**Toy camera quadcopter: product brief**

**Who and why**
- First-time pilots aged 14 and over, who want to fly in a garden or hall and watch live video on a phone. We sell it online under our own label. Most returns in this class are for short flights and broken parts.

**Goals**
- Ready to fly, with four rotors, a 640 x 480 camera and automatic height hold.
- The pilot can tell the tail from the nose in the air.
- The owner changes the battery without tools, and a propeller with one small screwdriver.

**Targets**
- Hover time: 17 minutes a charge, on 18 W at 3.7 V.
- Flying mass: 133 g.
- Height: 70 mm.
- Plan size: within 340 x 340 mm with propeller guards fitted.
- Full-throttle lift: at least 1.2 times the weight, with the cell down to 3.5 V.
- No broken parts after a 1 m drop onto short grass.

**Must fit**
- Our USB charger: one 3.7 V lithium cell, XT30 connector.
- Removable propeller guards, which are a separate project.

**Environment and rules**
- Dry weather, 0 to 40 °C, grass and dust.
- The cell must pass UN 38.3 for transport.

**Volume and cost**
- 100,000 a year.
- Ex-works cost aim: 15 US dollars, with battery and without handset.

**Maker**
- A contract toy factory with its own toolroom, plastics shop, electronics line, printing and packing. Around it are suppliers of turned, stamped, cast and formed metal, rubber, foam, motors, cells and cable sets.

## Design

## What 17 minutes on 18 W asks for

18 W for 0.28 h is 5.0 Wh. A 1,600 mAh cell at 3.7 V holds 5.9 Wh, so the flight may use 85% of it. A 1,300 mAh cell holds 4.8 Wh and falls short even when emptied. The cell measures 55 x 30 x 10 mm and weighs 32 g, a quarter of the mass target.

The ideal power to hover is T^1.5/√(2ρA) for each rotor. Small rotors get about half of that efficiency. The options below are sized at 133 g, or 0.33 N a rotor.

| Drive | Result | Verdict |
|---|---|---|
| Brushed motors, direct, 55 mm propellers | 2.5 W ideal each, about 20 W at the four shafts | over 18 W before motor losses |
| Brushed motors, direct, 136 mm propellers | needs about 4 mN m; an 8.5 mm motor gives about 1 | can't turn them |
| Brushless motors, direct, 136 mm propellers | works, but three-phase drives need 24 switches instead of 4 | loses on the 15 dollar aim |
| Brushed motors, geared, 136 mm propellers | about 8 W at the shafts | chosen |

The rotors stand on a 160 mm square. That leaves 24 mm between discs and makes 296 mm over all of them, with 22 mm a side for the guards.

## One rotor, from cell to air

The built weight comes to 152 g (see the check), so each rotor hovers on 0.37 N. That takes 1.2 W ideal, or about 2.5 W at the shaft. At 4,800 rpm this is 5 mN m.

A 13-tooth pinion drives an 80-tooth gear of module 0.3, a ratio of 6.15 at 13.95 mm centres. All four rotors are alike but for their hand; diagonal ones turn the same way.

| In the load path | Needs | Has |
|---|---|---|
| Motor and gears, hover | 5.0 mN m | 5.8 mN m steadily |
| Motor and gears, 0.6 N lift | about 8 mN m | 8.0 mN m at the 2.5 A limit, so no reserve |
| Teeth, 8 N mm / 12 mm = 0.67 N | about 4 MPa in the pinion | small for nylon, which bears about 20 MPa in fatigue |
| Lift into the lower bush | 0.6 N | nylon washer on a bronze flange |
| Arm root, 0.6 N x 77 mm = 46 N mm | under 4 MPa on the top shell's side walls alone | small for ABS, which yields at about 40 MPa |

Flight loads are therefore light, and knocks decide the shaft. A blade that strikes something also stops the armature through the teeth; that load has still to be worked out. One newton sideways at the blades puts 25 MPa into a 2 mm shaft at the upper bush. In a 1.5 mm shaft it would be 58 MPa. I take 2 mm, hardened.

## Where the motor and gear go

The motor stands shaft down in a tower beside the rotor's post, with the gear below. Two flanged bushes sit in the ends of the post. The other way up, the teeth would run open just under the blades. Here a pod cover closes them in from below and carries the foot. Three cooling windows in the pod's top would leave 3 x 62 = 186 mm² open for grass and sand to fall onto the teeth, so the frame closes it. With the cover and an E-clip off, the gear slides out downward.

## Three shells, so that the aircraft can be wired open

With two shells, the arm tops would belong to the canopy. The motors would hang in it, and opening the body would pull on their leads. I add a frame: deck, arm tops, towers and posts in one moulding. The motors, their leads and the boards mount on it and can be tested before the body is closed. The belly brings the lower halves of the arms. Four screws clamp belly, frame and canopy together at one level seam.

The third shell also frees the colours: an orange canopy over dark arms, with a dark panel and a red lamp at the tail.

## Changing the cell by hand

The cell has to lie near the middle of the rotor square. Loaded from the tail, it would need a tunnel 38 mm long, just where its connector lies. So it drops through a hatch in the floor, 86 x 31 mm.

The door hinges under the floor and opens until it lies flat below the nose. A moulded V spring latches it. A foam pad presses the cell onto the door's rails with about 2 N. With the hatch facing down, the cell's own weight then brings it out with the door into the hand.

## Changing a propeller with one screwdriver

A nylon sleeve is pressed onto the shaft's knurled tip and fills the propeller's hub. A flat on the sleeve carries the torque and one screw carries the lift. A push-in cap hides the screw, and two notches let a fingernail under it.

## Materials and processes

At 100,000 aircraft a year, moulding is the cheapest way to every shaped plastic piece. It takes thirteen moulds. One pod cover serves all four corners.

| Pieces | Material | Process | What it asks of the shape |
|---|---|---|---|
| Frame, belly, canopy, tail panel, door, camera holder | ABS | injection moulding | walls about 1 mm, draft, one pull direction; the canopy needs a slide under its brow |
| Pod cover | ABS | injection moulding | 1.05 mm walls, 2.5° draft on the cup |
| Propellers, caps | PP, which bends before it breaks | injection moulding | left and right propeller moulds |
| Sleeve, pinion | PA6 | injection moulding | bores on core pins |
| Main gear | acetal, which runs dry on nylon | injection moulding | fed at the hub, so that it fills evenly |
| Rotor shaft | 420 stainless steel | headed from wire, turned, hardened, ground | 2.1 mm blank left at the knurled tip |
| Boards | FR4 | etched and reflowed | flat |
| Pads | foam | die cutting | flat |

Motors, bushes, washers, clips, screws, connectors, camera, switch, lamp, cable tie and the cell with its protection board are bought.

## Leads and boards

Each motor's twisted pair goes down a funnel in its tower, through two clips under the arm's top and up an 8 mm notch at the arm's root. The 7.5 mm plug passes that notch.

The flight board stands in the middle and carries the barometer for height hold. The WiFi board and camera sit in the nose. A cable tie holds the battery socket's leads to the deck. The connector is rated at 15 A, against a peak of about 10.4 A.

## Order of assembly and service

1. Press the bushes into the frame, then the motors with their pinions.
2. Press the sleeves onto the shafts. Fit the shafts from above; add washers, gears and clips from below.
3. Screw down the boards, plug in the leads, and fit the tie and pads.
4. Lay the door in the belly, close the belly, and screw on the pod covers.
5. Fit camera and lamp, then the canopy with its panel, and drive the shell screws.
6. Fit propellers, screws and caps. The cell goes in last.

## Check against the brief

| Target | Verdict |
|---|---|
| 17 minutes | to be tested; 1.6 Ah / 4.8 A is 20 minutes to empty, 17 at 85% |
| 18 W in hover | to be tested; 4.8 A x 3.7 V = 17.8 W |
| 133 g | **missed**: about 152 g |
| 70 mm high | 69.9 mm as drawn, but not yet shown: moulding tolerances and 0.2 mm of rotor end play can use up the 0.1 mm left. Their sum has to be worked out, and the feet shortened if it goes over |
| 340 mm square with guards | to be tested with the guards; 296 mm without them |
| Lift 1.2 times weight at 3.5 V | to be tested; an estimated 51 g a rotor gives 204 / 152 = 1.34 |
| 1 m drop | to be tested; about 1.5 J |
| 640 x 480 live picture | camera met; radio link to be tested |
| Height hold | to be tested |
| Tail told from nose | to be tested in the air |
| Battery without tools, propeller with one screwdriver | met |
| Charger | met: one 3.7 V cell, XT30 |
| Guards | lugs on every pod cover; fit to be tested |
| Dry weather, 0 to 40 °C, grass and dust | to be tested; sand can still come in by the cooling slots. A cell at 0 °C gives less than its rated charge, so 17 minutes isn't shown there; the buyer must say whether it counts in the cold, which would take a larger cell |
| UN 38.3 | to be tested, by the cell's supplier |
| 15 dollars | not costed; pieces, assembly and packing have to be priced before release; brushed motors, moulded pieces and the shared pod cover serve it |

The extra mass lies largely in the shells. Much thinner ABS is hard to fill over such lengths, so I keep them at about 1 mm. The sums for hover time and lift still reach their targets at this weight, but hover time has nothing to spare. So I ask the buyer: may the aircraft weigh 152 g, if it hovers its 17 minutes in the test? On feet 2.2 mm longer the aircraft would stand 72.1 mm high. Lowering the blades 2 mm would also bring that down, but their gap over the motor towers would shrink from about 6 to 4 mm. I keep the gap and shorten the feet: 72.1 - 2.2 = 69.9 mm, which sets the belly 2 mm deeper in the grass.

Two more weak spots are mine. Sand can still come in by the cooling slots in the towers and under the arms, so the gears have to be tested in grass and dust, and the motors for heat, as they may get less air with the pods closed. And the power button only shuts the electronics down; unplugging the cell is the only full disconnection. This stays open: the current drawn when off has to be measured, and the manual must tell the owner to unplug the cell after flying.

design.py (build123d, millimetres) builds the pieces and their assembly, and ends with product, the parts list, where each made piece names the folder of its shop programs. Its other words: bodies: what moves as one, the first standing still; joins: how the copies of a body hold; joints: a tree, each at 0 in the pose drawn; after: joints that move first; holds_by: the pair that keeps a setting, or hand, or load; lifted: off the floor for this move; flexible: thin and springy; couples: gears, screws, belts and cables; followers: pushed along until they touch; cables: drawn only; order: each copy with the way it comes from, and how far; show: about six seconds of the product at work; comes_out: pulls right out; in_place: wound, tied or threaded where it sits; limbs: a latch, tab or flap that bends as part of its piece; yearly: how many are made in a year; spec: the ratings, loads, sizes and flows of such a product; turn: leaves its place by turning; aside: pushed off its place meanwhile; drives: what moves each axis; balances: it walks, flies, swims or balances. Part 1 of 2:

FILE: design.py
"""Toy camera quadcopter with four geared rotors. The nose points to -x."""
import math
from functools import cache

from build123d import *


# ---- Layout
ROTOR = 80  # each rotor axis from the middle, both ways
FRONT_ARM, REAR_ARM = 51, 55  # degrees off the long axis
SEAM = 32.8  # the level joint of all shells
WALL, RIB, COVER_WALL = 1.0, 0.95, 1.05
DRAFT = 1.0
GAP = 0.1  # between mouldings that lie side by side
# Corner: sign of x, sign of y, arm angle, blade angle, sense of rotation (+1 anticlockwise)
CORNERS = {"front left": (-1, -1, FRONT_ARM, 153.5, -1), "rear left": (1, -1, REAR_ARM, 25.5, 1),
           "rear right": (1, 1, REAR_ARM, 149.5, -1), "front right": (-1, 1, FRONT_ARM, 33.5, 1)}

# ---- Body: half outlines at the seam, (x, y) from nose to tail
NOSE = [(-68.5, 8), (-67, 15.5), (-57.5, 26.2), (-14.8, 29.5)]
WAIST = [(-8.8, 24.3), (-5.2, 23.5), (15, 23.5)]
TAIL = [(29.2, 29.9), (66.7, 23.8), (70.5, 19.2), (71, 10)]
BODY = NOSE + WAIST + TAIL
BLENDS = {WAIST[0]: -5, WAIST[1]: -8, WAIST[2]: -14, TAIL[1]: 6, TAIL[2]: 6}  # corner radii; hollow ones are negative
BELLY_Z, BELLY_DRAFT, BELLY_EDGE = 14.8, 2, 2.2
CHIN_X, CHIN_DROP, CHIN_SLOPE = -31, 0.8, 0.5  # the floor steps down under the nose
SCALLOP_OFFSET, SCALLOP_R, SCALLOP_H = 1.9, 1.4, 1.8  # where each screw's well breaks through the belly's edge
CANOPY_DRAFT, LEDGE_Z, CANOPY_TOP = 3.5, 43.8, 55.8
SHOULDER = [(-72, 21, 44.1), (-53, 21, 45.1), (-34, 21.5, 47.3), (-15, 22, 48.3), (4, 22.4, 48.3)]  # x, y of the round's centre, top
SHOULDER_R, SHOULDER_LEAN = 7, 20
CROWN = [(-76, 45.1), (-54, 49.3), (-32, 51.9), (-10, 53.1), (12, 53.5), (34, 53), (56, 51)]  # x, z along the spine
CROWN_R = 85
SPINE_FRONT = [(-70, 8), (-68.5, 15.5), (-54.3, 22.6), (-30, 24.1), (58, 28)]
SPINE_BASE, SPINE_DRAFT = 43.6, 9
SPINE_REAR = [(27, 17), (53.6, 12)]  # the middle and the end of its curved flank
SPINE_ROOT_Y, SPINE_END_R = 19.3, 5
BROW_Z, BROW_DRAFT = 37.8, 24
DECK = [(1, 19.5, 47.8), (13, 23.5, 48.7), (25, 28, 49.1), (37, 28.5, 49), (49, 26.3, 48.7), (61, 24, 48.4), (67, 23, 47.6), (73, 22, 44.8)]  # x, half width, crown
DECK_FALL = [(0, 0), (0.4, 0.08), (0.7, 0.5), (1, 2.1), (1.25, 4.6)]  # share of the half width, drop
CHEEK = [(-58.2, 25.6), (-57.2, 26.9), (-51, 27.9), (-50.4, 26.2), (-52, 23.5)]
CHEEK_PROUD, SPINE_EDGE, DECK_EDGE = 0.6, 0.6, 1
OPENING = [(36, 16.7), (62, 15.3)]  # round the tail panel
OPENING_R, PANEL_Z = 3, 46.2
BUTTON_X, BUTTON_R, TONGUE_END, TONGUE_W, SLIT, BUTTON_TURN = 14.5, 6.2, 25, 6.4, 0.7, 2.7
BUTTON_RING, BUTTON_RING_H = (3.1, 3.8), 0.25

# ---- Arms and pods, about the rotor axis: u runs outward along the arm, v across it
ARM = [(-16.5, 8.2, 36.1, 5.2, 39.4), (-90, 13.6, 39.6, 8.4, 42.1)]  # u, half width, shoulder z, half width of the top, top z
ARM_RAMP = (-12, 7.6, 35.2, 4.8, 37.6)
ARM_ROOTS = [(-70, 20.5), (-24, 20.5), (-17, 30), (27.5, 30), (32.5, 20.5), (70, 20.5)]  # where the arm tops end under the canopy
ROOT_NOTCH = 8  # passes a motor's plug
RECESSES = [(61, 48), (44.5, 29.5)]  # from y to y
RECESS_BORDER, RECESS_DEPTH, RECESS_DRAFT = 2.2, 1.6, 15
TROUGH_Z, TROUGH_EDGE, TROUGH_DRAFT, TROUGH_END = 24.1, 1.4, 2, -17
POD_R, POD_U, POD_TAIL, POD_TAIL_R = 15.5, -0.6, -23.5, 4.2
POD_RIM_Z, POD_RIM_DRAFT, POD_TOP, POD_FLAT_R, POD_FLAT_TAIL_R = 36, 4, 38.4, 10, 2.4

POST_R, POST_TOP, POST_DRAFT, BRIDGE_TOP = 3.7, 48.5, 1.5, 48
TOWER_R, TOWER_TOP, TOWER_DRAFT = 5.5, 54.6, 1.8
TOWER_SLOT, TOWER_SLOT_Z, TOWER_SLOT_R = 1.8, 46.8, 3.9
CHANNEL_U, CHANNEL_R, CHANNEL_W = 4.4, 0.95, (4.6, 2.1)  # the leads' way down the tower, from the motor's axis; it gathers them from a wide mouth
POST_RECESS, POST_RECESS_R = 1, 2.8  # round the upper bush's flange
CUP_Z, CUP_DRAFT, CUP_EDGE = 20.3, 2.5, 0.9  # the feet stand at z = 0; this height keeps the aircraft under 70 mm
FOOT_TOP, FOOT_SOLE = (-4.3, 5.3, 10.6, 3), (-2.7, 3.4, 4.7, 2.9)  # inner end, its half width, centre and radius of the outer end
BAND_Z, BAND_PROUD = 29, 0.7
LUG_ANGLE, LUG_W, LUG_R = 48, 4, 17.8
TAB_R, TAB_W, TAB_Z = (15.7, 16.65), 1.8, 30.4  # the frame's tabs in the lugs
RIM_BOSS_U, RIM_BOSS_R, RIM_COLLAR_R, RIM_BOSS_Z, NUB_R, NUB_TOP, NUB_ROUND = 15.9, 2.5, 2.8, 19.6, 1.6, 36.9, 1.2

# ---- Propeller, with a blade along +x and its leading edge toward +y
PROP_R, LEAD_V, TIP_V, TIP_R = 68, 6.6, -3, 4.4
BLADE_ROOT, BLADE_CORNER, BLADE_ROUND = [(5.5, LEAD_V), (3, -4.7), (11, -8.6)], (22.3, -14.6), 4
BLADE_Z, BLADE_RISE, HUB_RISE = 67, 0.009, 0.9  # mid-chord height at the root, its rise a mm, and the hump over the hub
BLADE_SLOPE, BLADE_WASHOUT, TWIST_R = 0.42, 0.0018, 8  # slope at the root, its fall a mm, and where it builds up
BLADE_T, ROOT_T = 0.75, 1.3
CAMBER = 0.012  # drop per square of the distance from the blade's axis
HUB_R, HUB_FOOT_R, HUB_FLARE, HUB_Z, HUB_TOP = 3.5, 3.25, 4.2, 50.3, 69.3
CAP_R, CAP_T, CAP_RISE = 2.5, 0.75, 0.5
CAP_STEM, CAP_STEM_L, CAP_PRESS, CAP_RING, CAP_RING_AT = 3.2, 1.35, 0.08, 0.08, 0.75  # the cap plugs the well of the propeller's screw
PRY_W, PRY_R, PRY_DEPTH = 1.8, 1.9, 0.5  # two notches let a nail under the cap's rim
PIP_R, PIP_H, BLADE_PIP_X, ARM_PIP_U = 0.8, 0.5, 10, -30  # pips under the clockwise propellers and under the arms that take them

# ---- Drive
MODULE, PINION_TEETH, GEAR_TEETH, SHIFT, PRESSURE = 0.3, 13, 80, 0.3, 20
PINION_THINNING, GEAR_THINNING, DEDENDUM = 0.03, 0.09, 1.45  # the teeth run free with the centres 0.1 off either way
CENTRES = MODULE * (PINION_TEETH + GEAR_TEETH) / 2
MOTOR_D, MOTOR_L, MOTOR_SHAFT, MOTOR_E, MOTOR_NOSE, MOTOR_Z = 8.5, 20, 1, 5, 3, 30.8  # coreless 8520; its front face lies at MOTOR_Z
PINION_L, PINION_BORE_L = 5.1, 4.2  # its blind bore bottoms on the motor's shaft
PINION_Z = MOTOR_Z - MOTOR_E + PINION_BORE_L - PINION_L
GEAR_FACE, GEAR_Z, GEAR_RIM, GEAR_WEB, GEAR_HUB_R, GEAR_HUB_L, GEAR_HOLES, GEAR_HOLE_D, GEAR_HOLE_R = 2, 26.4, 10.4, 0.9, 2.3, 4.4, 6, 5.2, 6.8
SHAFT_D, SHAFT_L, SHAFT_TAIL = 2, 32, 1.3  # the tail stands out under the gear
SHAFT_FLAT, GEAR_PLAY = 0.7, 0.04  # the gear slides onto a flat, up to the flat's end
SHAFT_TIP_D, SHAFT_TIP_L = 2.1, 8
CLIP_GROOVE, CLIP_GROOVE_W, CLIP_D, CLIP_T, CLIP_MOUTH = 1.5, 0.5, 4, 0.4, 1.28  # E-clip DIN 6799
BUSH_D, BUSH_L, BUSH_FLANGE, BUSH_T, BUSH_PLAY = 4, 2, 5.5, 0.6, 0.03
WASHER_D, WASHER_BORE, WASHER_T = 5, 2.2, 0.3  # for M2
END_PLAY = 0.2  # between two stops: the sleeve's bore bottoms on the shaft, and the gear lies against the end of the flat
PRESS, CRUSH, MOTOR_PLAY = 0.04, 0.09, 0.3  # on the diameter of a seat, and of the motor's ribs; over the motor's rests
POST_FOOT = GEAR_Z + GEAR_HUB_L + WASHER_T + END_PLAY / 2 + BUSH_T
BUSH_SEAT = POST_TOP - POST_RECESS
SHAFT_TOP = SHAFT_L - SHAFT_TAIL  # above the gear's underside
SLEEVE_R, SLEEVE_Z, SLEEVE_TOP, SLEEVE_TAPER = 2.25, BUSH_SEAT + BUSH_T + END_PLAY / 2, 61.8, 0.5  # the dark core of the hub
SLEEVE_FLAT, SLEEVE_FLAT_L = 1.55, 4
HUB_SEAT = SLEEVE_TOP + WALL  # the screw draws the hub's web onto the sleeve's end

# ---- Screws
SMALL, LARGE = (1.4, 2.7, 1.16, 1.1, 1.6), (1.7, 3.2, 1.41, 1.35, 1.9)  # thread, head, head height, pilot, clearance hole
POD_SCREW_L, SHORT_SCREW_L, SHELL_SCREW_L = 6, 5, 8
SHELL_SCREWS = [(-15.5, 25.3), (26.3, 24.4)]  # and their mirror images
SHELL_BOSS_TIES = [(-15, 28.6), (25.2, 27.2)]  # where each boss runs into the wall
SHELL_SEAT, SHELL_BOSS_R, SHELL_WELL_R, CANOPY_BOSS_R = 31.5, 2.7, 1.7, 1.7
RIM_SEAT, RIM_SPIGOT_Z, TAIL_SEAT, POD_WELL_R = 29.2, 31.2, 23, 1.45
PANEL_SCREW = (45, 6)

# ---- Inside the body
DECK_X, STRIP_W = (-55, 58), 11  # the deck's middle strip runs between its windows
DECK_WINDOWS = [(-48, -31, -17.5, 17.5), (51, 65, -17.5, 17.5), (-22, -16, 5, 17.5), (-22, -16, -17.5, -5), (-10, 18, 8.5, 18.5), (-10, 18, -18.5, -8.5),
                (34.5, 47, STRIP_W / 2, 17.5), (34.5, 47, -17.5, -STRIP_W / 2)]
DECK_TOP = SEAM + WALL
BATTERY, BATTERY_X, BATTERY_Z = (55, 30, 10), 5, 19.9  # pouch cell 103052 with its protection board
BAY_PLAY, STOP_Z, FRONT_STOP_W, REAR_STOP_R, REAR_STOP_Y = 0.7, 22.8, 22, 1.3, 13.9  # a wall and two pegs hang from the deck at the cell's nose and shoulders
BATTERY_BOARD = (3, 24, 9)  # the taped protection board at the cell's rear end
STOP_POST_R, STOP_POST_X = 1.6, -25  # backs the front stop, keeps the door's hinge in its cradles, and takes the gate
LEADER_X, LEADER_W, LEADER_H, LEADER_Y = -28.2, 3, 1.5, 16.5  # a T-shaped rib that leads the melt to the arms
BEAMS_X, BEAM = (-13, 23.2), (1.5, 43, 3)  # they carry a push on the button from the board to the shell screws
CLIPS_U, CLIP_SLOT, CLIP_W, CLIP_BARB, LEAD_Z = (-34, -54), 1.4, 1.6, 0.2, 34.4  # the motor's twisted pair snaps in, under each arm's top
POWER_LEAD_D, TIE_X, TIE, TIE_HEAD = 1.6, 39, (2.5, 1), (4.7, 3.6, 5)  # a cable tie binds the battery socket's leads to the deck
RAIL_Y, FENCE_X, FENCE_Z = 9, (-23.5, 30), 24.3  # the fences run the cell's whole length
VENTS, VENT_PITCH, VENT, NOSE_VENTS = 9, 5.5, (2.8, 15), (-46, 4, 34)  # slots in the door; middle, number and length of those under the WiFi board
ARM_VENT_AT, ARM_VENT = (-46, 4.2), (16, 4.4)  # two slots side by side in each trough
PAD_SQUEEZE = 1.1  # soft foam, 20 kPa at this squeeze: 2 N on the cell and 1 N on its connector
PAD, PADS_X = (10, 10, SEAM - BATTERY_Z - BATTERY[2] + PAD_SQUEEZE), (BATTERY_X, 46)
BOARD, BOARD_X, BOARD_Z, BOARD_HOLE = (40, 34, 1), 4, 37.3, (17, 14)
WIFI, WIFI_X, WIFI_Z, WIFI_HOLE = (28, 26, 1), -39, 37.3, (11.5, 10.3)
BOARD_CORNER, WIFI_CORNER = 2, 1
MOTOR_SOCKET_AT, LINK_SOCKET_AT, POWER_PAD_AT, LAMP_PADS_AT, AERIAL_AT, BARO_AT = (10.5, 13.5), (-16.8, 0), (17.6, 2.4), (16.1, -9.3), (-18.2, -6), (1.5, -5.8)  # on the flight board
FLEX_SOCKET_AT, WIFI_LINK_AT, WIFI_AERIAL_AT = (-8.8, 0), (12.2, 0), (-3.5, 10.8)  # on the WiFi board
POWER_HOLE, WIRE_HOLE, LINK_PITCH = 1.15, 0.6, 3.6  # for soldered leads
BARO_FOAM = (10, 5, 3)
EH, EH_PITCH, EH_HOLE, EH_OFFSET = (7.5, 3.8, 6), 2.5, 1, 0.3  # JST EH, two poles; its pins stand off the middle
SH, SH_PITCH, SH_OFFSET = (6, 2.9, 4.25), 1, 0.45  # JST SH, four poles
XT30, XT30_X, XT30_PITCH = (10.2, 5.2, 13.7), 47.5, 5  # XT30U battery connector; it stands on edge behind the cell, on the door's rails
SWITCH_W, SWITCH_H, SWITCH_BODY, SWITCH_KNOB, SWITCH_TRAVEL, STEM_GAP, STEM_R = 6, 5, 3.5, 3.5, 0.25, 0.3, 1.1
HINGE_X, HINGE_Z, PIN_D, PIN_L, PIN_PLAY = STOP_POST_X, 14.3, 2, 2.2, 0.3  # under the floor, so that the open door lies flat on the chin and can't lever on its pins
CRADLE_Z, CRADLE_END = HINGE_Z - (PIN_D + PIN_PLAY) / 2 - RIB, 1.5
HATCH_END, HATCH_Y, DOOR_GAP, DOOR_OPEN = 60, BATTERY[1] / 2 + BAY_PLAY, 0.2, 180  # the hatch in the floor, right under the cell and its connector
HATCH_FRONT = HINGE_X - PIN_D / 2 - DOOR_GAP
STOP_POST_PLAY = 0.4  # round the post's end, in a notch of the hatch's front edge
LEDGE = (2, 5.5)  # the shut door lies under one at each rear corner
LATCH_W, LATCH_T, LATCH_L, LATCH_TOP, LATCH_BITE, LATCH_TURN = 14, 1.4, 7.5, 27.8, 1, 8  # a V spring of about 4 N/mm
BARB_RISE = 0.35  # the barbs lie on the floor behind the hatch; they dip as they swing back, so their faces slope
FINGER_HALF, FINGER_PROUD, FINGER_LIP = 3.5, 3, 1  # the latch's finger tab, between its two barbs
LAMP_X, LAMP_D, LAMP_L, LAMP_FLANGE, LAMP_LEGS = 66.3, 3, 5.2, (3.8, 1), (2.5, 4)  # 3 mm LED, looking aft through the seam
CAMERA, LENS_D, LENS_L = (8, 8, 2.5), 7, 3.4  # VGA camera module
BEZEL_X, BEZEL_R, BEZEL_L, BEZEL_FLANGE = -65.6, 5.3, 6.8, 14  # back of the flange; the barrel shows at the nose
BEZEL_RIB_Y, BEZEL_RIB_L = 6.3, 7  # two ribs in each shell pinch the flange and back it


# ---------------------------------------------------------------- outlines and plain bodies
BELOW, ABOVE = (Align.CENTER, Align.CENTER, Align.MAX), (Align.CENTER, Align.CENTER, Align.MIN)


def tan(degrees):
    return math.tan(math.radians(degrees))


def on_line(a, b, y):
    """The point at y on the line through a and b."""
    return a[0] + (b[0] - a[0]) * (y - a[1]) / (b[1] - a[1]), y


def outline(points, inset=0.0):
    """A polygon with each side moved inward by inset."""
    corners = [Vector(*p) for p in points]
    if sum(a.cross(b).Z for a, b in zip(corners, corners[1:] + corners[:1])) < 0:
        corners.reverse()
    moved = []
    for before, here, after in zip(corners[-1:] + corners, corners, corners[1:] + corners[:1]):
        a, b = (Vector(0, 0, 1).cross(way).normalized() for way in (here - before, after - here))
        moved.append(here + (a + b) * (inset / (1 + a.dot(b))))
    return Face(Wire.make_polygon(moved))


def both_sides(half):
    return [(x, -y) for x, y in half] + half[::-1]


def body_plan(half, inset):
    """Both sides of a stretch of the body's outline, with its corners blended."""
    with BuildSketch() as plan:
        add(outline(both_sides(half), inset))
        for (x, y), r in BLENDS.items():
            if (x, y) in half:
                fillet([plan.vertices().sort_by_distance((x, side * y))[0] for side in (1, -1)], abs(r - inset))
    return plan.sketch.face()


def teardrop(r, u, tail_r, at=POD_U):
    """Two circles on the u axis and their common tangents."""
    sine = (r - tail_r) / (at - u)
    cosine = math.sqrt(1 - sine ** 2)
    head, tail = ([(c - size * sine, side * size * cosine) for side in (-1, 1)] for c, size in ((at, r), (u, tail_r)))
    return Face(Wire([Edge.make_three_point_arc(head[0], (at + r, 0), head[1]), Edge.make_line(head[1], tail[1]),
                      Edge.make_three_point_arc(tail[1], (u - tail_r, 0), tail[0]), Edge.make_line(tail[0], head[0])]))


def prism(profile, z0, z1, angle=DRAFT):
    """The profile at z0, drawn up or down to z1; it narrows on the way by the draft angle."""
    way = math.copysign(1, z1 - z0)
    with BuildPart() as body:
        extrude(profile.moved(Pos(0, 0, z0)), abs(z1 - z0), dir=(0, 0, way))
        if angle:
            draft([f for f in body.faces() if abs(f.normal_at().Z) < 0.01], Plane((0, 0, z0), z_dir=(0, 0, way)), angle)
    return body.part.solid()


def peg(x, y, r, z0, z1, angle=DRAFT):
    """A round boss or core pin of radius r at its free end z1, rooted at z0."""
    root = r + abs(z1 - z0) * tan(angle)
    place = Plane((x, y, z0), x_dir=(1, 0, 0), z_dir=(0, 0, math.copysign(1, z1 - z0)))
    return Solid.make_cone(root, r, abs(z1 - z0), place) if angle else Solid.make_cylinder(r, abs(z1 - z0), place)


def rib(x0, x1, y0, y1, z0, z1, angle=0.5):
    """A rib or pad of the given sizes at its free end z1, rooted at z0."""
    return prism(outline([(x0, y0), (x1, y0), (x1, y1), (x0, y1)]), z1, z0, -angle)


def plate(points, y0, y1):
    """A profile of points (x, z), drawn from y0 to y1."""
    return Solid.extrude(Face(Wire.make_polygon([(x, y0, z) for x, z in points])), (0, y1 - y0, 0))


def across(x, points):
    """A section square to x through points (y, z)."""
    return Wire.make_polygon([(x, y, z) for y, z in points])


def pod_place(corner):
    """Where a pod's own u and v lie in the aircraft."""
    sx, sy, angle, *_ = CORNERS[corner]
    return Location((sx * ROTOR, sy * ROTOR, 0), (0, 0, math.degrees(math.atan2(sy * tan(angle), sx))))


# ---------------------------------------------------------------- the skin; t moves it inward
def shoulder_roof(t):
    sections = []
    for x, y, top in SHOULDER:
        r, z, lean = SHOULDER_R - t, top - SHOULDER_R, math.radians(SHOULDER_LEAN)
        round_ = [(y + r * math.cos(a), z + r * math.sin(a)) for a in (lean, (lean + math.pi / 2) / 2, math.pi / 2)]
        foot = (round_[0][0] + (round_[0][1] - 30) * math.tan(lean), 30)
        right, left = ([Vector(x, side * v, h) for v, h in (foot, *round_)] for side in (1, -1))
        sections.append(Wire([Edge.make_line(left[0], right[0]), Edge.make_line(*right[:2]), Edge.make_three_point_arc(*right[1:]),
                              Edge.make_line(right[3], left[3]), Edge.make_three_point_arc(*left[:0:-1]), Edge.make_line(left[1], left[0])]))
    return Solid.make_loft(sections)


def arched(x, points):
    """A section square to x: a smooth arch through half its points (y, z), closed underneath."""
    arch = [Vector(x, -y, z) for y, z in points[:0:-1]] + [Vector(x, y, z) for y, z in points]
    feet = [arch[-1], Vector(x, arch[-1].Y, 30), Vector(x, arch[0].Y, 30), arch[0]]
    return Wire([Edge.make_spline(arch, parameters=[p.Y / arch[-1].Y for p in arch]), *(Edge.make_line(a, b) for a, b in zip(feet, feet[1:]))])


@cache
def crown_roof(t):
    return Solid.make_loft([arched(x, [(y, z - t - y * y / (2 * CROWN_R)) for y in (0, 12, 24, 36)]) for x, z in CROWN])


def deck_roof(t):
    return Solid.make_loft([arched(x, [(share * w, z - 1.1 * t - drop) for share, drop in DECK_FALL]) for x, w, z in DECK])


def spine_plan(t):
    """The scoop at the waist and the tapering tail of the spine; ahead of the scoop it is wider than the body."""
    scoop = [on_line(NOSE[-1], WAIST[0], y) for y in (34, SPINE_ROOT_Y)]
    corners = outline(both_sides([(-80, 34), *scoop, *SPINE_REAR]), t).vertices().filter_by(lambda v: v.Y > 0).sort_by(Axis.X)
    front, wide, root, middle, end = [(v.X, v.Y) for v in corners]
    with BuildSketch() as plan:
        with BuildLine():
            Polyline((front[0], 0), front, wide, root)
            ThreePointArc(root, middle, end)
            Line(end, (end[0], 0))
            mirror(about=Plane.XZ)
        make_face()
        fillet(plan.vertices().filter_by(lambda v: v.X > end[0] - 1 and abs(v.Y) > 1), SPINE_END_R - t)
    return plan.sketch.face()


@cache
def spine_bounds(t):
    return prism(spine_plan(t), SEAM, CANOPY_TOP, CANOPY_DRAFT)


def tail_deck(t):
    with BuildPart() as deck:
        add(prism(body_plan([on_line(WAIST[2], TAIL[0], 18.8), *TAIL], t), SEAM, CANOPY_TOP, CANOPY_DRAFT))
        add(deck_roof(t), mode=Mode.INTERSECT)
        if not t:
            fillet(deck.faces().sort_by(Axis.Z)[-1].edges().sort_by(Axis.X)[1:], DECK_EDGE)
    return deck.part


@cache
def canopy_body(t=0.0):
    """Shoulders, raised spine, waist and tail deck. Inside, the brow is left solid."""
    shoulder_end = on_line(NOSE[-2], NOSE[-1], 31)
    with BuildPart() as body:
        front = prism(outline(both_sides([*NOSE[:-1], shoulder_end, (SPINE_FRONT[-1][0], 31)]), t), SEAM, CANOPY_TOP, CANOPY_DRAFT)
        add(prism(outline(both_sides(SPINE_FRONT), t - 2 * t * tan(SPINE_DRAFT)), SPINE_BASE - 2 * t, CANOPY_TOP, SPINE_DRAFT))
        add(crown_roof(t), mode=Mode.INTERSECT)
        if t:
            add(front, mode=Mode.INTERSECT)
        else:
            add(prism(outline(both_sides(SPINE_FRONT[:3])), SPINE_BASE, BROW_Z, BROW_DRAFT))
        add(front & shoulder_roof(t))
        add(spine_bounds(t), mode=Mode.INTERSECT)
        if not t:
            fillet(body.faces().sort_by(Axis.Z)[-1].edges(), SPINE_EDGE)
        add(prism(body_plan([on_line(NOSE[-1], WAIST[0], 27.5), *WAIST, on_line(WAIST[2], TAIL[0], 26.5)], t), SEAM, LEDGE_Z - t, CANOPY_DRAFT))
        add(tail_deck(t))
        if not t:
            add([prism(outline([(x, side * y) for x, y in CHEEK]), SEAM, LEDGE_Z + 2, CANOPY_DRAFT / 2) & shoulder_roof(-CHEEK_PROUD) for side in (1, -1)])
    return body.part


def arm_row(u):
    """Half width, shoulder height, half width of the top and top height of an arm at u."""
    share = (u - ARM[0][0]) / (ARM[1][0] - ARM[0][0])
    return [a + (b - a) * share for a, b in zip(ARM[0][1:], ARM[1][1:])]


@cache
def arm_top(t=0.0):
    sections = []
    for u, half, shoulder, flat, top in (ARM_RAMP, *ARM):
        side = [(half - t, SEAM), (half - t - (shoulder - SEAM) * tan(2), shoulder - 0.4 * t), (flat - 0.4 * t, top - t)]
        sections.append(across(u, side + [(-y, z) for y, z in side[::-1]]))
    return Solid.make_loft(sections, ruled=True)


@cache
def arm_recesses(corner, t=0.0):
    """Two pockets in an arm's top; their ends lie along the body."""
    place, sy = pod_place(corner), CORNERS[corner][1]
    edges = [[tuple((place * Pos(u, side * (arm_row(u)[2] - RECESS_BORDER))).position)[:2] for u, *_ in ARM] for side in (1, -1)]
    floor = [(u, arm_row(u)[3] - RECESS_DEPTH - t) for u in (0, ARM[1][0])]
    above_floor = place * Solid.make_loft([across(u, [(-20, z), (20, z), (20, 50), (-20, 50)]) for u, z in floor], ruled=True)
    pockets = []
    for far, near in RECESSES:
        plan = outline([on_line(*edges[k], sy * y) for k, y in ((0, far), (0, near), (1, near), (1, far))], -t - 2.5 * tan(RECESS_DRAFT))
        pockets.append(prism(plan, 42.8, 35.8, RECESS_DRAFT) & above_floor)
    return pockets


@cache
def pod_dome(t=0.0):
    lean = (POD_RIM_Z - SEAM) * tan(POD_RIM_DRAFT)
    tiers = [(SEAM, POD_R - t, POD_TAIL_R - t), (POD_RIM_Z - 0.8 * t, POD_R - t - lean, POD_TAIL_R - t - lean), (POD_TOP - t, POD_FLAT_R - 0.2 * t, POD_FLAT_TAIL_R - t)]
    return Solid.make_loft([teardrop(r, POD_TAIL, tail).outer_wire().moved(Pos(0, 0, z)) for z, r, tail in tiers], ruled=True)


def lead_channel(t=0.0, z0=POD_RIM_Z, lean=0.0):
    """The funnel for the motor's leads on the tower's inboard side, grown by t, and by lean more at its foot."""
    sections = []
    for z, width, more in ((z0, CHANNEL_W[0], t + lean + GAP), (TOWER_SLOT_Z, CHANNEL_W[1], t)):
        with BuildSketch(Plane((-CENTRES - CHANNEL_U, 0, z))) as section:
            SlotOverall(width + 2 * t, 2 * (CHANNEL_R + more), rotation=90)
        sections.append(section.sketch.face().outer_wire())
    return Solid.make_loft(sections, ruled=True)


@cache
def pod_tower():
    """The motor's tower, the shaft's post and the bridge between them."""
    with BuildPart() as tower:
        add(peg(-CENTRES, 0, TOWER_R, POD_TOP - 0.5, TOWER_TOP, TOWER_DRAFT))
        fillet(tower.faces().sort_by(Axis.Z)[-1].edges(), 0.5)
        add(lead_channel(WALL, POD_TOP - 0.5, 0.3))
        add(peg(0, 0, POST_R, POD_TOP - 0.5, POST_TOP, POST_DRAFT))
        add(prism(bridge_plan(0), BRIDGE_TOP, POD_TOP - 0.5, -POST_DRAFT))
    return tower.part


def bridge_plan(t):
    return outline(both_sides([(-CENTRES + 0.6, TOWER_R - 0.05), (-0.2, POST_R - 0.15)]), t)


def tower_slots():
    """Four cooling slots; the outboard one ends on the bridge."""
    return [Pos(-CENTRES, 0) * rib(TOWER_SLOT_R, TOWER_R + 2, -TOWER_SLOT / 2, TOWER_SLOT / 2, TOWER_TOP + 1, TOWER_SLOT_Z if angle else BRIDGE_TOP, DRAFT).rotate(Axis.Z, angle)
            for angle in range(0, 360, 90)]


@cache
def trough(t=0.0):
    """An arm's lower half, with its end cut at the joint to the pod cover."""
    sections = []
    for u in (TROUGH_END + 1, ARM[1][0]):
        half = arm_row(u)[0] - t
        low = half - (SEAM - TROUGH_Z) * tan(TROUGH_DRAFT)
        side = [(half, SEAM), (low, TROUGH_Z + TROUGH_EDGE + 0.4 * t), (low - TROUGH_EDGE + 0.6 * t, TROUGH_Z + t)]
        sections.append(across(u, side + [(-y, z) for y, z in side[::-1]]))
    return Solid.make_loft(sections, ruled=True).cut(trough_end(-GAP))


def trough_end(gap=0.0):
    """All that lies outboard of the slightly leaning joint between trough and pod cover."""
    return prism(outline(both_sides([(TROUGH_END + gap, 20), (30, 20)])), SEAM + 1, TROUGH_Z - 1, -DRAFT)


def belly_tub(floor, t):
    with BuildPart() as tub:
        add(prism(body_plan(BODY, t), SEAM, floor + t, BELLY_DRAFT))
        fillet(tub.faces().sort_by(Axis.Z)[0].edges(), BELLY_EDGE - t)
    return tub.part


@cache
def belly_body(t=0.0):
    x, z, rise = CHIN_X - t / 4, BELLY_Z - CHIN_DROP + t, 6
    with BuildPart() as body:
        add(belly_tub(BELLY_Z - CHIN_DROP, t))
        add(plate([(-80, z - 1), (x - 1 / CHIN_SLOPE, z - 1), (x + rise / CHIN_SLOPE, z + rise), (-80, z + rise)], -40, 40), mode=Mode.INTERSECT)
        add(belly_tub(BELLY_Z, t))
        add([pod_place(corner) * trough(t) for corner in CORNERS])
    return body.part


def foot_section(z, t):
    share = z / CUP_Z
    inner, half, centre, r = (a + (b - a) * share for a, b in zip(FOOT_SOLE, FOOT_TOP))
    with BuildLine(Plane.XY.offset(z)) as section:
        Polyline((centre, r - t), (inner + t, half - t), (inner + t, t - half), (centre, t - r))
        ThreePointArc((centre, t - r), (centre + r - t, 0), (centre, r - t))
    return section.wire()


@cache
def cup_body(t=0.0):
    with BuildPart() as body:
        add(prism(teardrop(POD_R - t, POD_TAIL, POD_TAIL_R - t), SEAM, CUP_Z + t, CUP_DRAFT))
        fillet(body.faces().sort_by(Axis.Z)[0].edges(), max(CUP_EDGE - t, 0.3))
        add(Solid.make_loft([foot_section(z, t) for z in (1.2 * t, CUP_Z + t + 0.3)], ruled=True))
        if not t:
            fillet(body.faces().sort_by(Axis.Z)[0].edges(), 0.6)
    return body.part


def blade_row(x):
    """Height, slope and thickness of the blade at radius x."""
    near_hub = math.exp(-(x / (1.5 * TWIST_R)) ** 2)
    slope = math.tanh(x / TWIST_R) * (BLADE_SLOPE - BLADE_WASHOUT * abs(x))
    return BLADE_Z + BLADE_RISE * abs(x) + HUB_RISE * near_hub, slope, BLADE_T + (ROOT_T - BLADE_T) * math.exp(-(x / (2.5 * TWIST_R)) ** 2)


def blade_face(share, reach, span):
    """A skin of the twisted, cambered sheet of both blades, at a share of the thickness above its middle."""
    grid = []
    for k in range(-18, 19):
        z, slope, thick = blade_row(x := span * k / 18)
        grid.append([Vector(x, v, z + share * thick * math.hypot(1, slope) + slope * v - CAMBER * v * v) for v in (-reach, -reach / 2, 0, reach / 2, reach)])
    return Face.make_surface_from_array_of_points(grid, tol=0.005, max_deg=5)


@cache
def under_blade(share, reach=18, span=PROP_R + 4):
    """All that lies under that skin."""
    return Solid.extrude(blade_face(share, reach, span), (0, 0, -40))


def blade_plan():
    half = [*BLADE_ROOT[1:], BLADE_CORNER, (PROP_R, TIP_V), (PROP_R, LEAD_V), BLADE_ROOT[0]]
    with BuildSketch() as plan:
        add(outline(half + [(-x, -y) for x, y in half]))
        fillet(plan.vertices().filter_by(lambda v: abs(v.X) > PROP_R - 1), TIP_R)
        fillet(plan.vertices().filter_by(lambda v: abs(v.X) < BLADE_CORNER[0] + 1), BLADE_ROUND)
    return plan.sketch.face()


# ---------------------------------------------------------------- frame
def mirrored(points):
    return [(x, side * y) for x, y in points for side in (1, -1)]


def board_holes():
    return [(sx * BOARD_HOLE[0], sy * BOARD_HOLE[1]) for sx in (1, -1) for sy in (1, -1)]


def wifi_holes():
    return [(side * WIFI_HOLE[0], side * WIFI_HOLE[1]) for side in (1, -1)]


def at_lugs(shape):
    return [Pos(POD_U, 0) * shape.rotate(Axis.Z, side * LUG_ANGLE) for side in (1, -1)]


def arm_limit(t):
    """The room inside the canopy that the arm tops leave free."""
    return prism(outline(both_sides(ARM_ROOTS), -t), SEAM - 1, LEDGE_Z, -2)


def arm_root(corner):
    """The u at which an arm's centre line ends."""
    return (ARM_ROOTS[0][1] - ROTOR) / math.sin(math.radians(CORNERS[corner][2]))


def root_notch(corner):
    return pod_place(corner) * rib(arm_root(corner) - 4, arm_root(corner) + 4, -ROOT_NOTCH / 2, ROOT_NOTCH / 2, LEDGE_Z, DECK_TOP, 2)


@cache
def arm_body(corner, t=0.0):
    """One arm's top with its pod's dome, in place."""
    with BuildPart() as body:
        add(pod_place(corner) * arm_top(t))
        add(pod_place(corner) * pod_dome(t))
        add([*arm_recesses(corner, t), arm_limit(t)], mode=Mode.SUBTRACT)
    return body.part


def bridge_room(t=0.0):
    room = prism(bridge_plan(WALL - t), BRIDGE_TOP - WALL + t, POD_RIM_Z, -POST_DRAFT)
    return room.cut(peg(0, 0, BUSH_D / 2 + WALL - t, TOWER_TOP, POD_RIM_Z - 1), peg(-CENTRES, 0, MOTOR_D / 2 + WALL - t, TOWER_TOP, POD_RIM_Z - 1))


def bush_bore():
    """A seat for a bush at each end of the post; between them the two core pins taper and meet."""
    r, seat = (BUSH_D - PRESS) / 2, BUSH_L + 0.4
    side = [(r + 0.3, POST_FOOT), (r, POST_FOOT + 0.3), (r, POST_FOOT + seat), (r - 0.15, POD_TOP - WALL / 2), (r, BUSH_SEAT - seat), (r, BUSH_SEAT - 0.3), (r + 0.3, BUSH_SEAT),
            (POST_RECESS_R, BUSH_SEAT), (POST_RECESS_R, POST_TOP)]
    with BuildPart() as bore:
        with BuildSketch(Plane.XZ):
            add(outline([(0, POST_FOOT), *side, (0, POST_TOP)]))
        revolve(axis=Axis.Z)
    return bore.part


def motor_room():
    """The motor's seat, a drafted bore with four crush ribs, with the room for its leads above it and their channel."""
    r, crest, stop_z = (MOTOR_D - PRESS) / 2, (MOTOR_D - CRUSH) / 2, MOTOR_Z + MOTOR_L
    with BuildPart() as room:
        with BuildSketch(Plane.XZ.moved(Pos(-CENTRES, 0))):
            add(outline([(0, POD_RIM_Z), *[(r - 0.01 + (stop_z - z) * tan(DRAFT), z) for z in (POD_RIM_Z, TOWER_TOP - WALL)], (0, TOWER_TOP - WALL)]))
        revolve(axis=Axis((-CENTRES, 0, 0), (0, 0, 1)))
        add(lead_channel())
        stop = rib(r - 0.9, r + 0.5, -0.5, 0.5, TOWER_TOP, stop_z)
        crush = Solid.make_loft([Wire.make_polygon([(crest + lead, y, z), (r + 0.7, y + 0.5, z), (r + 0.7, -y - 0.5, z), (crest + lead, -y, z)])
                                 for z, y, lead in ((POD_TOP + 0.5, 0.1, 0.3), (POD_TOP + 2, 0.12, 0), (stop_z + 0.5, 0.25, 0))], ruled=True)
        add([Pos(-CENTRES, 0) * part.rotate(Axis.Z, angle) for part in (stop, crush) for angle in range(45, 360, 90)], mode=Mode.SUBTRACT)
    return room.part


@cache
def frame_corner(corner):
    place, pilot = pod_place(corner), SMALL[3] / 2
    with BuildPart() as nub:
        add(peg(RIM_BOSS_U, 0, NUB_R, SEAM, NUB_TOP))
        fillet(nub.faces().sort_by(Axis.Z)[-1].edges(), NUB_ROUND)
    with BuildPart() as arm:
        add(arm_body(corner))
        add(place * nub.part)
        add([place * ledge for ledge in at_lugs(rib(POD_R - 0.6, TAB_R[1], -TAB_W / 2, TAB_W / 2, SEAM, SEAM + RIB, 0))])
        add(place * pod_tower())
        add(arm_body(corner, WALL), mode=Mode.SUBTRACT)
        # bosses for the lower bush and the pod cover's screws, and its locating tabs
        add([place * boss for boss in (peg(0, 0, BUSH_D / 2 + WALL, POD_TOP - 0.5, POST_FOOT), peg(POD_TAIL, 0, NUB_R, POD_TOP - 0.9, TROUGH_Z + WALL, 0.5),
                                       peg(RIM_BOSS_U, 0, pilot + RIB, NUB_TOP - 1, RIM_SPIGOT_Z),
                                       *at_lugs(rib(*TAB_R, -TAB_W / 2, TAB_W / 2, SEAM, TAB_Z, 0)))])
        add(place * peg(POD_TAIL, 0, NUB_R + 0.1, LEDGE_Z, POD_TOP - 1.2, 0.5) & arm_body(corner, WALL / 2))
        clips = [rib(u - RIB / 2, u + RIB / 2, way * CLIP_SLOT / 2, way * (CLIP_SLOT / 2 + CLIP_W), LEDGE_Z, SEAM) for u in CLIPS_U for way in (1, -1)]
        add([place * clip & arm_body(corner, WALL / 2) for clip in clips])
        barb = [(CLIP_SLOT / 2 + GAP, SEAM), (CLIP_SLOT / 2 - CLIP_BARB, SEAM + 0.5), (CLIP_SLOT / 2 + GAP, SEAM + 1)]
        add([place * Solid.extrude(Face(across(u - RIB / 2 + GAP, [(way * v, z) for v, z in barb])), (RIB - 2 * GAP, 0, 0)) for u in CLIPS_U for way in (1, -1)])
        add([root_notch(corner), *(place * cut for cut in tower_slots())], mode=Mode.SUBTRACT)
        add([place * cut for cut in (motor_room(), bridge_room(), bush_bore(),
                                     peg(RIM_BOSS_U, 0, pilot, RIM_SPIGOT_Z, RIM_SEAT + POD_SCREW_L + 0.5, 0),
                                     peg(POD_TAIL, 0, pilot, TROUGH_Z, TAIL_SEAT + POD_SCREW_L + 1, 0))], mode=Mode.SUBTRACT)
    return arm.part


def keeper_z():
    """The end of the post that stands over the door's hinge rod."""
    return HINGE_Z + (PIN_D + PIN_PLAY) / 2


@cache
def make_frame():
    """Deck, four arm tops, pod tops, motor towers and shaft posts in one moulding."""
    right = ("front right", "rear right")
    with BuildPart() as frame:
        with BuildSketch(Plane.XY.offset(SEAM)):
            add(body_plan(BODY, WALL + 2 * GAP))
            add(outline(both_sides([(DECK_X[0], 40), (DECK_X[1], 40)])), mode=Mode.INTERSECT)
            for x0, x1, y0, y1 in DECK_WINDOWS:
                with Locations(((x0 + x1) / 2, (y0 + y1) / 2)):
                    RectangleRounded(x1 - x0, y1 - y0, 2, mode=Mode.SUBTRACT)
            with Locations(*mirrored(SHELL_SCREWS)):
                Circle(LARGE[4] / 2, mode=Mode.SUBTRACT)
        extrude(amount=WALL, dir=(0, 0, 1))
        add([side for corner in right for room in [arm_body(corner, WALL / 2)] for side in (room, room.mirror(Plane.XZ))], mode=Mode.SUBTRACT)
        # lips that locate the belly at the waist
        with BuildSketch(Plane.XY.offset(SEAM)):
            add(body_plan(BODY, WALL + 2 * GAP))
            add(body_plan(BODY, WALL + 2 * GAP + RIB), mode=Mode.SUBTRACT)
            add(outline(both_sides([(WAIST[0][0] - 1.5, 40), (WAIST[2][0] + 5, 40)])), mode=Mode.INTERSECT)
        extrude(amount=1.5, dir=(0, 0, -1))
        # the battery's stops, ribs, and bosses for both boards
        nose, shoulder = BATTERY_X - BATTERY[0] / 2 - BAY_PLAY, BATTERY_X + BATTERY[0] / 2 - BATTERY_BOARD[0] + BAY_PLAY
        add(peg(STOP_POST_X, 0, STOP_POST_R, SEAM, keeper_z()))
        add(rib(nose - RIB, nose, -FRONT_STOP_W / 2, FRONT_STOP_W / 2, SEAM, STOP_Z))
        with BuildPart(mode=Mode.PRIVATE) as stops:
            add([peg(x, y, REAR_STOP_R, SEAM, STOP_Z) for x, y in mirrored([(shoulder + REAR_STOP_R, REAR_STOP_Y)])])
            chamfer(stops.edges().group_by(Axis.Z)[0], 0.7)
        add(stops.part)
        add(rib(LEADER_X, BEAMS_X[1], -LEADER_W / 2, LEADER_W / 2, DECK_TOP, DECK_TOP + LEADER_H, DRAFT))
        add(rib(LEADER_X - LEADER_W / 2, LEADER_X + LEADER_W / 2, -LEADER_Y, LEADER_Y, DECK_TOP, DECK_TOP + LEADER_H, DRAFT))
        add([rib(x - BEAM[0] / 2, x + BEAM[0] / 2, -BEAM[1] / 2, BEAM[1] / 2, DECK_TOP, DECK_TOP + BEAM[2], DRAFT) for x in BEAMS_X])
        seats = [(BOARD_X + x, y, BOARD_Z) for x, y in board_holes()] + [(WIFI_X + x, y, WIFI_Z) for x, y in wifi_holes()]
        add([peg(x, y, NUB_R, DECK_TOP, z) for x, y, z in seats])
        add([peg(WIFI_X + x, -y, 0.8, DECK_TOP, WIFI_Z) for x, y in wifi_holes()])
        add([peg(x, y, SMALL[3] / 2, z, SEAM, 0) for x, y, z in seats], mode=Mode.SUBTRACT)
        add([side for corner in right for side in (frame_corner(corner), frame_corner(corner).mirror(Plane.XZ))])
    return frame.part


# ---------------------------------------------------------------- belly
def nose_notch():
    return Solid.make_cylinder(BEZEL_R + GAP, 2.6, Plane((NOSE[0][0] - 0.9, 0, SEAM), z_dir=(1, 0, 0)))


def bezel_ribs(root):
    """Two ribs from the floor or the roof to the seam, each with a slot that is a little tight on the camera holder's flange."""
    way, grip, lead_in = math.copysign(1, root - SEAM), (WALL - CRUSH) / 2, 0.4
    slot = [(grip + lead_in, -0.5), (grip + lead_in, 0), (grip, 1.5 * lead_in), (grip, BEZEL_FLANGE / 2 + GAP / 2)]
    slot = plate([(BEZEL_X - WALL / 2 + x, SEAM + way * z) for x, z in slot + [(-x, z) for x, z in slot[::-1]]], -BEZEL_FLANGE, BEZEL_FLANGE)
    return [rib(NOSE[0][0], BEZEL_X + BEZEL_RIB_L, side * BEZEL_RIB_Y - RIB / 2, side * BEZEL_RIB_Y + RIB / 2, root, SEAM).cut(slot) for side in (1, -1)]


def lamp_rib(root):
    """It holds the lamp by its flange, and stands between its legs."""
    return rib(LAMP_X - 1.5, TAIL[-1][0], -RIB / 2, RIB / 2, root, SEAM)


def lamp_room():
    place = Plane((LAMP_X - GAP / 2, 0, SEAM), z_dir=(1, 0, 0))
    return Solid.make_cylinder((LAMP_D + GAP) / 2, LAMP_L, place).fuse(Solid.make_cylinder((LAMP_FLANGE[0] + GAP) / 2, LAMP_FLANGE[1] + GAP, place))


def door_ledges(z0, z1):
    return [rib(HATCH_END - LEDGE[0], HATCH_END + 1.2, way * (HATCH_Y - LEDGE[1]), way * (HATCH_Y + 1.2), z0, z1, 0) for way in (1, -1)]


def shell_wells(t=0.0):
    wells = []
    for centre, tie in zip(mirrored(SHELL_SCREWS), mirrored(SHELL_BOSS_TIES)):
        mouth = Vector(*centre) + (Vector(*tie) - Vector(*centre)).normalized() * SCALLOP_OFFSET
        wells += [peg(*centre, SHELL_WELL_R + t, BELLY_Z - 1, SHELL_SEAT + t, 0.5), peg(mouth.X, mouth.Y, SCALLOP_R + t, BELLY_Z - 1, BELLY_Z + SCALLOP_H + t, 5)]
    return wells


def tied_boss(centre, tie, r, z0, z1):
    """A boss that runs into the wall beside it."""
    way = Vector(*tie) - Vector(*centre)
    with BuildSketch() as plan:
        with Locations(Vector(*centre) + way / 2):
            SlotCenterToCenter(way.length, 2 * r, rotation=math.degrees(math.atan2(way.Y, way.X)))
    return prism(plan.sketch.face(), z1, z0, -0.5)


@cache
def make_belly():
    """The lower body with the battery hatch and the four arm troughs."""
    floor, inside = BELLY_Z + WALL / 2, belly_body(WALL / 2)
    with BuildPart() as fittings:
        add([tied_boss(centre, tie, SHELL_BOSS_R, floor, SEAM) for centre, tie in zip(mirrored(SHELL_SCREWS), mirrored(SHELL_BOSS_TIES))])
        add([*bezel_ribs(floor - CHIN_DROP), lamp_rib(floor)])
        add(inside, mode=Mode.INTERSECT)
    with BuildPart() as belly:
        add(belly_body())
        add(belly_body(WALL), mode=Mode.SUBTRACT)
        add(fittings.part)
        # the hatch, with a fence along each side of the cell, two cradles for the door's pins and two ledges for its end
        seat = (PIN_D + PIN_PLAY) / 2
        for way in (1, -1):
            add(rib(*FENCE_X, way * (HATCH_Y + GAP), way * (HATCH_Y + GAP + RIB), floor, FENCE_Z))
            add(rib(HINGE_X - seat - RIB, HINGE_X + seat + RIB, way * HATCH_Y, way * (HATCH_Y + PIN_L + CRADLE_END), floor, CRADLE_Z, 0))
        add(door_ledges(floor, BELLY_Z + 2 * WALL + GAP))
        add(rib(HATCH_FRONT, HATCH_END, -HATCH_Y, HATCH_Y, BELLY_Z - 1, BELLY_Z + WALL + GAP, 0), mode=Mode.SUBTRACT)
        add(peg(STOP_POST_X, 0, STOP_POST_R + STOP_POST_PLAY, BELLY_Z - 1, BELLY_Z + WALL + GAP, 0), mode=Mode.SUBTRACT)
        with BuildSketch(Plane.XZ):
            with Locations((HINGE_X, HINGE_Z + seat)):
                SlotCenterToCenter(2 * seat, 2 * seat, rotation=90)
        extrude(amount=HATCH_Y + PIN_L, both=True, mode=Mode.SUBTRACT)
        with BuildSketch(Plane.XY.offset(BELLY_Z - CHIN_DROP)):
            with Locations((NOSE_VENTS[0], 0)):
                with GridLocations(VENT_PITCH, 0, NOSE_VENTS[1], 1):
                    SlotOverall(NOSE_VENTS[2], VENT[0], rotation=90)
        extrude(amount=WALL, mode=Mode.SUBTRACT)
        with BuildSketch(Plane.XY.offset(TROUGH_Z)):
            with Locations(*[pod_place(corner) * Pos(u, v) for corner in CORNERS for u, v in mirrored([ARM_VENT_AT])]):
                SlotOverall(*ARM_VENT)
        extrude(amount=WALL, mode=Mode.SUBTRACT)
        add([pod_place(corner) * peg(ARM_PIP_U, 0, PIP_R, TROUGH_Z, TROUGH_Z - PIP_H, 20) for corner, (*_, sense) in CORNERS.items() if sense < 0])
        add([nose_notch(), lamp_room(), *shell_wells()], mode=Mode.SUBTRACT)
        add([peg(x, y, LARGE[4] / 2, SHELL_SEAT - 1, SEAM, 0) for x, y in mirrored(SHELL_SCREWS)], mode=Mode.SUBTRACT)
        add([pod_place(corner) * peg(POD_TAIL, 0, SMALL[4] / 2, TROUGH_Z - 1, TROUGH_Z + 2, 0) for corner in CORNERS], mode=Mode.SUBTRACT)
    return belly.part


# ---------------------------------------------------------------- canopy, tail panel, door
def arm_notches():
    return [pod_place(corner) * arm_top(-GAP) for corner in CORNERS]


def opening_plan(inset=0.0):
    with BuildSketch() as plan:
        add(outline(both_sides(OPENING), inset))
        fillet(plan.vertices().group_by(Axis.X)[-1], OPENING_R - inset)
    return plan.sketch.face()


def tail_opening():
    return prism(opening_plan(), PANEL_Z, CANOPY_TOP, 0).cut(spine_bounds(-GAP))


def tongue_plan(inset):
    with BuildSketch() as plan:
        with Locations((BUTTON_X, 0)):
            Circle(BUTTON_R - inset)
            Rectangle(TONGUE_END - BUTTON_X + inset, TONGUE_W - 2 * inset, align=(Align.MIN, Align.CENTER))
        fillet(plan.vertices().filter_by(lambda v: BUTTON_X < v.X < TONGUE_END - 1), 2 + inset)
    return plan.sketch.face()

@cache
def make_canopy():
    """The orange top shell; the power button is a tongue in its roof."""
    stem_z = BOARD_Z + BOARD[2] + SWITCH_H + STEM_GAP
    with BuildPart() as fittings:
        add(prism(opening_plan(-1.5), PANEL_Z, CANOPY_TOP, 0).cut(spine_bounds(RIB)))
        add([tied_boss(centre, tie, CANOPY_BOSS_R, CANOPY_TOP, DECK_TOP) for centre, tie in zip(mirrored(SHELL_SCREWS), mirrored(SHELL_BOSS_TIES))])
        add([peg(x, y, NUB_R, CANOPY_TOP, PANEL_Z) for x, y in mirrored([PANEL_SCREW])])
        add([*bezel_ribs(CANOPY_TOP), lamp_rib(CANOPY_TOP)])
        add(peg(BUTTON_X, 0, STEM_R, CANOPY_TOP, stem_z))
        add(canopy_body(WALL / 2), mode=Mode.INTERSECT)
    with BuildPart() as ring:
        with BuildSketch(Plane.XY.offset(CANOPY_TOP)):
            with Locations((BUTTON_X, 0)):
                Circle(BUTTON_RING[1])
                Circle(BUTTON_RING[0], mode=Mode.SUBTRACT)
                Circle(STEM_R)
        extrude(amount=-8)
        add(crown_roof(-BUTTON_RING_H), mode=Mode.INTERSECT)
    with BuildPart() as canopy:
        add(canopy_body())
        add(ring.part)
        add(canopy_body(WALL), mode=Mode.SUBTRACT)
        add([*arm_notches(), nose_notch()], mode=Mode.SUBTRACT)
        add(fittings.part)
        add([tail_opening(), lamp_room()], mode=Mode.SUBTRACT)
        with BuildSketch(Plane.XY.offset(CANOPY_TOP)):
            add(tongue_plan(0))
            add(tongue_plan(SLIT), mode=Mode.SUBTRACT)
        extrude(amount=-5, mode=Mode.SUBTRACT)
        add([peg(x, y, LARGE[3] / 2, SEAM, SHELL_SEAT + SHELL_SCREW_L + 1, 0) for x, y in mirrored(SHELL_SCREWS)], mode=Mode.SUBTRACT)
        add([peg(x, y, SMALL[3] / 2, PANEL_Z, PANEL_Z - WALL + SHORT_SCREW_L + 0.6, 0) for x, y in mirrored([PANEL_SCREW])], mode=Mode.SUBTRACT)
    return canopy.part


def make_tail_panel():
    """The dark insert behind the spine. Its rib locates it inside the spine."""
    with BuildPart() as panel:
        add(prism(opening_plan(-1.2), PANEL_Z, PANEL_Z - WALL, 3))
        add(rib(PANEL_SCREW[0] + 3, PANEL_SCREW[0] + 3 + WALL, -20, 20, PANEL_Z, PANEL_Z + 1.5) & prism(spine_plan(WALL + 2 * GAP + (PANEL_Z - SEAM) * tan(CANOPY_DRAFT)), PANEL_Z, CANOPY_TOP, CANOPY_DRAFT))
        with Locations(*[(x, y, PANEL_Z) for x, y in mirrored([PANEL_SCREW])]):
            Hole(SMALL[4] / 2)
    return panel.part


def latch_line(t):
    """The V spring of the door's latch from the side, t inside its outer face: from its root over the top to its free end."""
    root, edge = HATCH_END - LATCH_L, HATCH_END - DOOR_GAP
    return [(root + t, BELLY_Z), (root + 1 + t, LATCH_TOP - t), (edge - 1.5 - t, LATCH_TOP - t), (edge - t, BELLY_Z + 3), (edge - t, BELLY_Z)]


def latch_body(points):
    """A side view drawn across the latch's width, which narrows away from the door."""
    with BuildPart() as latch:
        add(plate(points, -LATCH_W / 2, LATCH_W / 2))
        draft(latch.faces().filter_by(Axis.Y), Plane.XY.offset(BELLY_Z), DRAFT)
    return latch.part


def make_battery_door():
    """Vented door on a hinge rod, with two rails that carry the cell, and a V spring latch"""
    side, edge, top, catch, tip = HATCH_Y - DOOR_GAP, HATCH_END - DOOR_GAP, BELLY_Z + WALL, HATCH_END + LATCH_BITE, BELLY_Z - FINGER_PROUD
    neck, crest = HINGE_X + 2.4, HINGE_Z + PIN_D / 2  # a web rises from the rod to the door, clear of the keeper post
    with BuildPart() as rod:
        with Locations((HINGE_X, 0, HINGE_Z)):
            Cylinder(PIN_D / 2, 2 * (side + PIN_L), rotation=(90, 0, 0))
        chamfer(rod.edges().filter_by(GeomType.CIRCLE), 0.3)
    with BuildPart() as latch:
        add(latch_body(latch_line(0) + latch_line(LATCH_T)[::-1]))
        chamfer(latch.edges().group_by(Axis.Z)[-1].filter_by(Axis.Y), 0.8)
        barbs = latch_body([(edge - 1, top), (HATCH_END, top), (catch, top + BARB_RISE), (catch, top + 0.9), (edge - 1, top + 4.5)])
        add(barbs.cut(rib(edge - 2, catch + 1, -FINGER_HALF - 2 * GAP, FINGER_HALF + 2 * GAP, BELLY_Z, LATCH_TOP, 0)))
        add(plate([(edge - LATCH_T, BELLY_Z), (edge - 1, tip), (edge + 0.3 + FINGER_LIP, tip), (edge + 0.3 + FINGER_LIP, tip + WALL), (edge + 0.3, tip + WALL), (edge, BELLY_Z)], -FINGER_HALF, FINGER_HALF))
    with BuildPart() as door:
        with BuildSketch(Plane.XY.offset(BELLY_Z)):
            add(outline(both_sides([(neck, side), (edge, side)])))
            add(outline(both_sides([(latch_line(LATCH_T)[0][0], LATCH_W / 2 + 1), (edge, LATCH_W / 2 + 1)])), mode=Mode.SUBTRACT)
            with Locations((BATTERY_X, 0)):
                with GridLocations(VENT_PITCH, 0, VENTS, 1):
                    SlotOverall(VENT[1], VENT[0], rotation=90, mode=Mode.SUBTRACT)
        extrude(amount=WALL, dir=(0, 0, 1))
        add(plate([(HINGE_X + 0.4, HINGE_Z - 0.8), (neck, BELLY_Z), (neck, top), (neck - 0.7, crest), (HINGE_X, crest - GAP)], -side, side))
        add(rod.part)
        rail = plate([(neck, top), (neck + 4, BATTERY_Z), (HATCH_END - LATCH_L, BATTERY_Z), (edge - 2.5, top)], -side, side)
        add([rail & rib(HINGE_X - 1, HATCH_END, y - RIB / 2, y + RIB / 2, BELLY_Z, BATTERY_Z + GAP, 0.7) for y in (RAIL_Y, -RAIL_Y)])
        add(latch.part)
    return door.part


def make_camera_holder():
    """The lens bezel, along +z from the back of its flange."""
    with BuildPart() as holder:
        with BuildSketch():
            RectangleRounded(BEZEL_FLANGE, BEZEL_FLANGE, 0.5)
        extrude(amount=WALL)
        with BuildSketch(Plane.XZ):
            with BuildLine():
                Polyline((3, BEZEL_L), (0, BEZEL_L), (0, WALL), (BEZEL_R, WALL), (BEZEL_R - 0.1, BEZEL_L - 3))
                RadiusArc((BEZEL_R - 0.1, BEZEL_L - 3), (3, BEZEL_L), -4)
            make_face()
        revolve(axis=Axis.Z)
        with BuildSketch():
            RectangleRounded(CAMERA[0] + 2.2, CAMERA[1] + 2.2, 0.6)
            Rectangle(CAMERA[0] + 0.1, CAMERA[1] + 0.1, mode=Mode.SUBTRACT)
        extrude(amount=-2)
        with BuildSketch(Plane.XZ):
            add(outline([(0, 0), (LENS_D / 2 + 0.25, 0), (LENS_D / 2 + 0.15, LENS_L + 0.6), (2.2, BEZEL_L - 1.2), (2.2, BEZEL_L - 0.5), (2.6, BEZEL_L), (0, BEZEL_L)]))
        revolve(axis=Axis.Z, mode=Mode.SUBTRACT)
    return holder.part


# ---------------------------------------------------------------- pod cover
def lug_sockets():
    return at_lugs(rib(TAB_R[0] - GAP, TAB_R[1] + GAP, -TAB_W / 2 - GAP, TAB_W / 2 + GAP, SEAM, BAND_Z))


def pod_wells(t=0.0):
    return [peg(RIM_BOSS_U, 0, POD_WELL_R + t, RIM_BOSS_Z - 1, RIM_SEAT + t, 0.5), peg(POD_TAIL, 0, POD_WELL_R + t, CUP_Z - 1, TAIL_SEAT + t, 0.5)]


def trough_room():
    """Where the belly's trough lies over the pod cover's tail."""
    return prism(outline(both_sides([(-40, 20), (TROUGH_END - GAP / 2, 20)])), SEAM + 1, TROUGH_Z, 0.5)
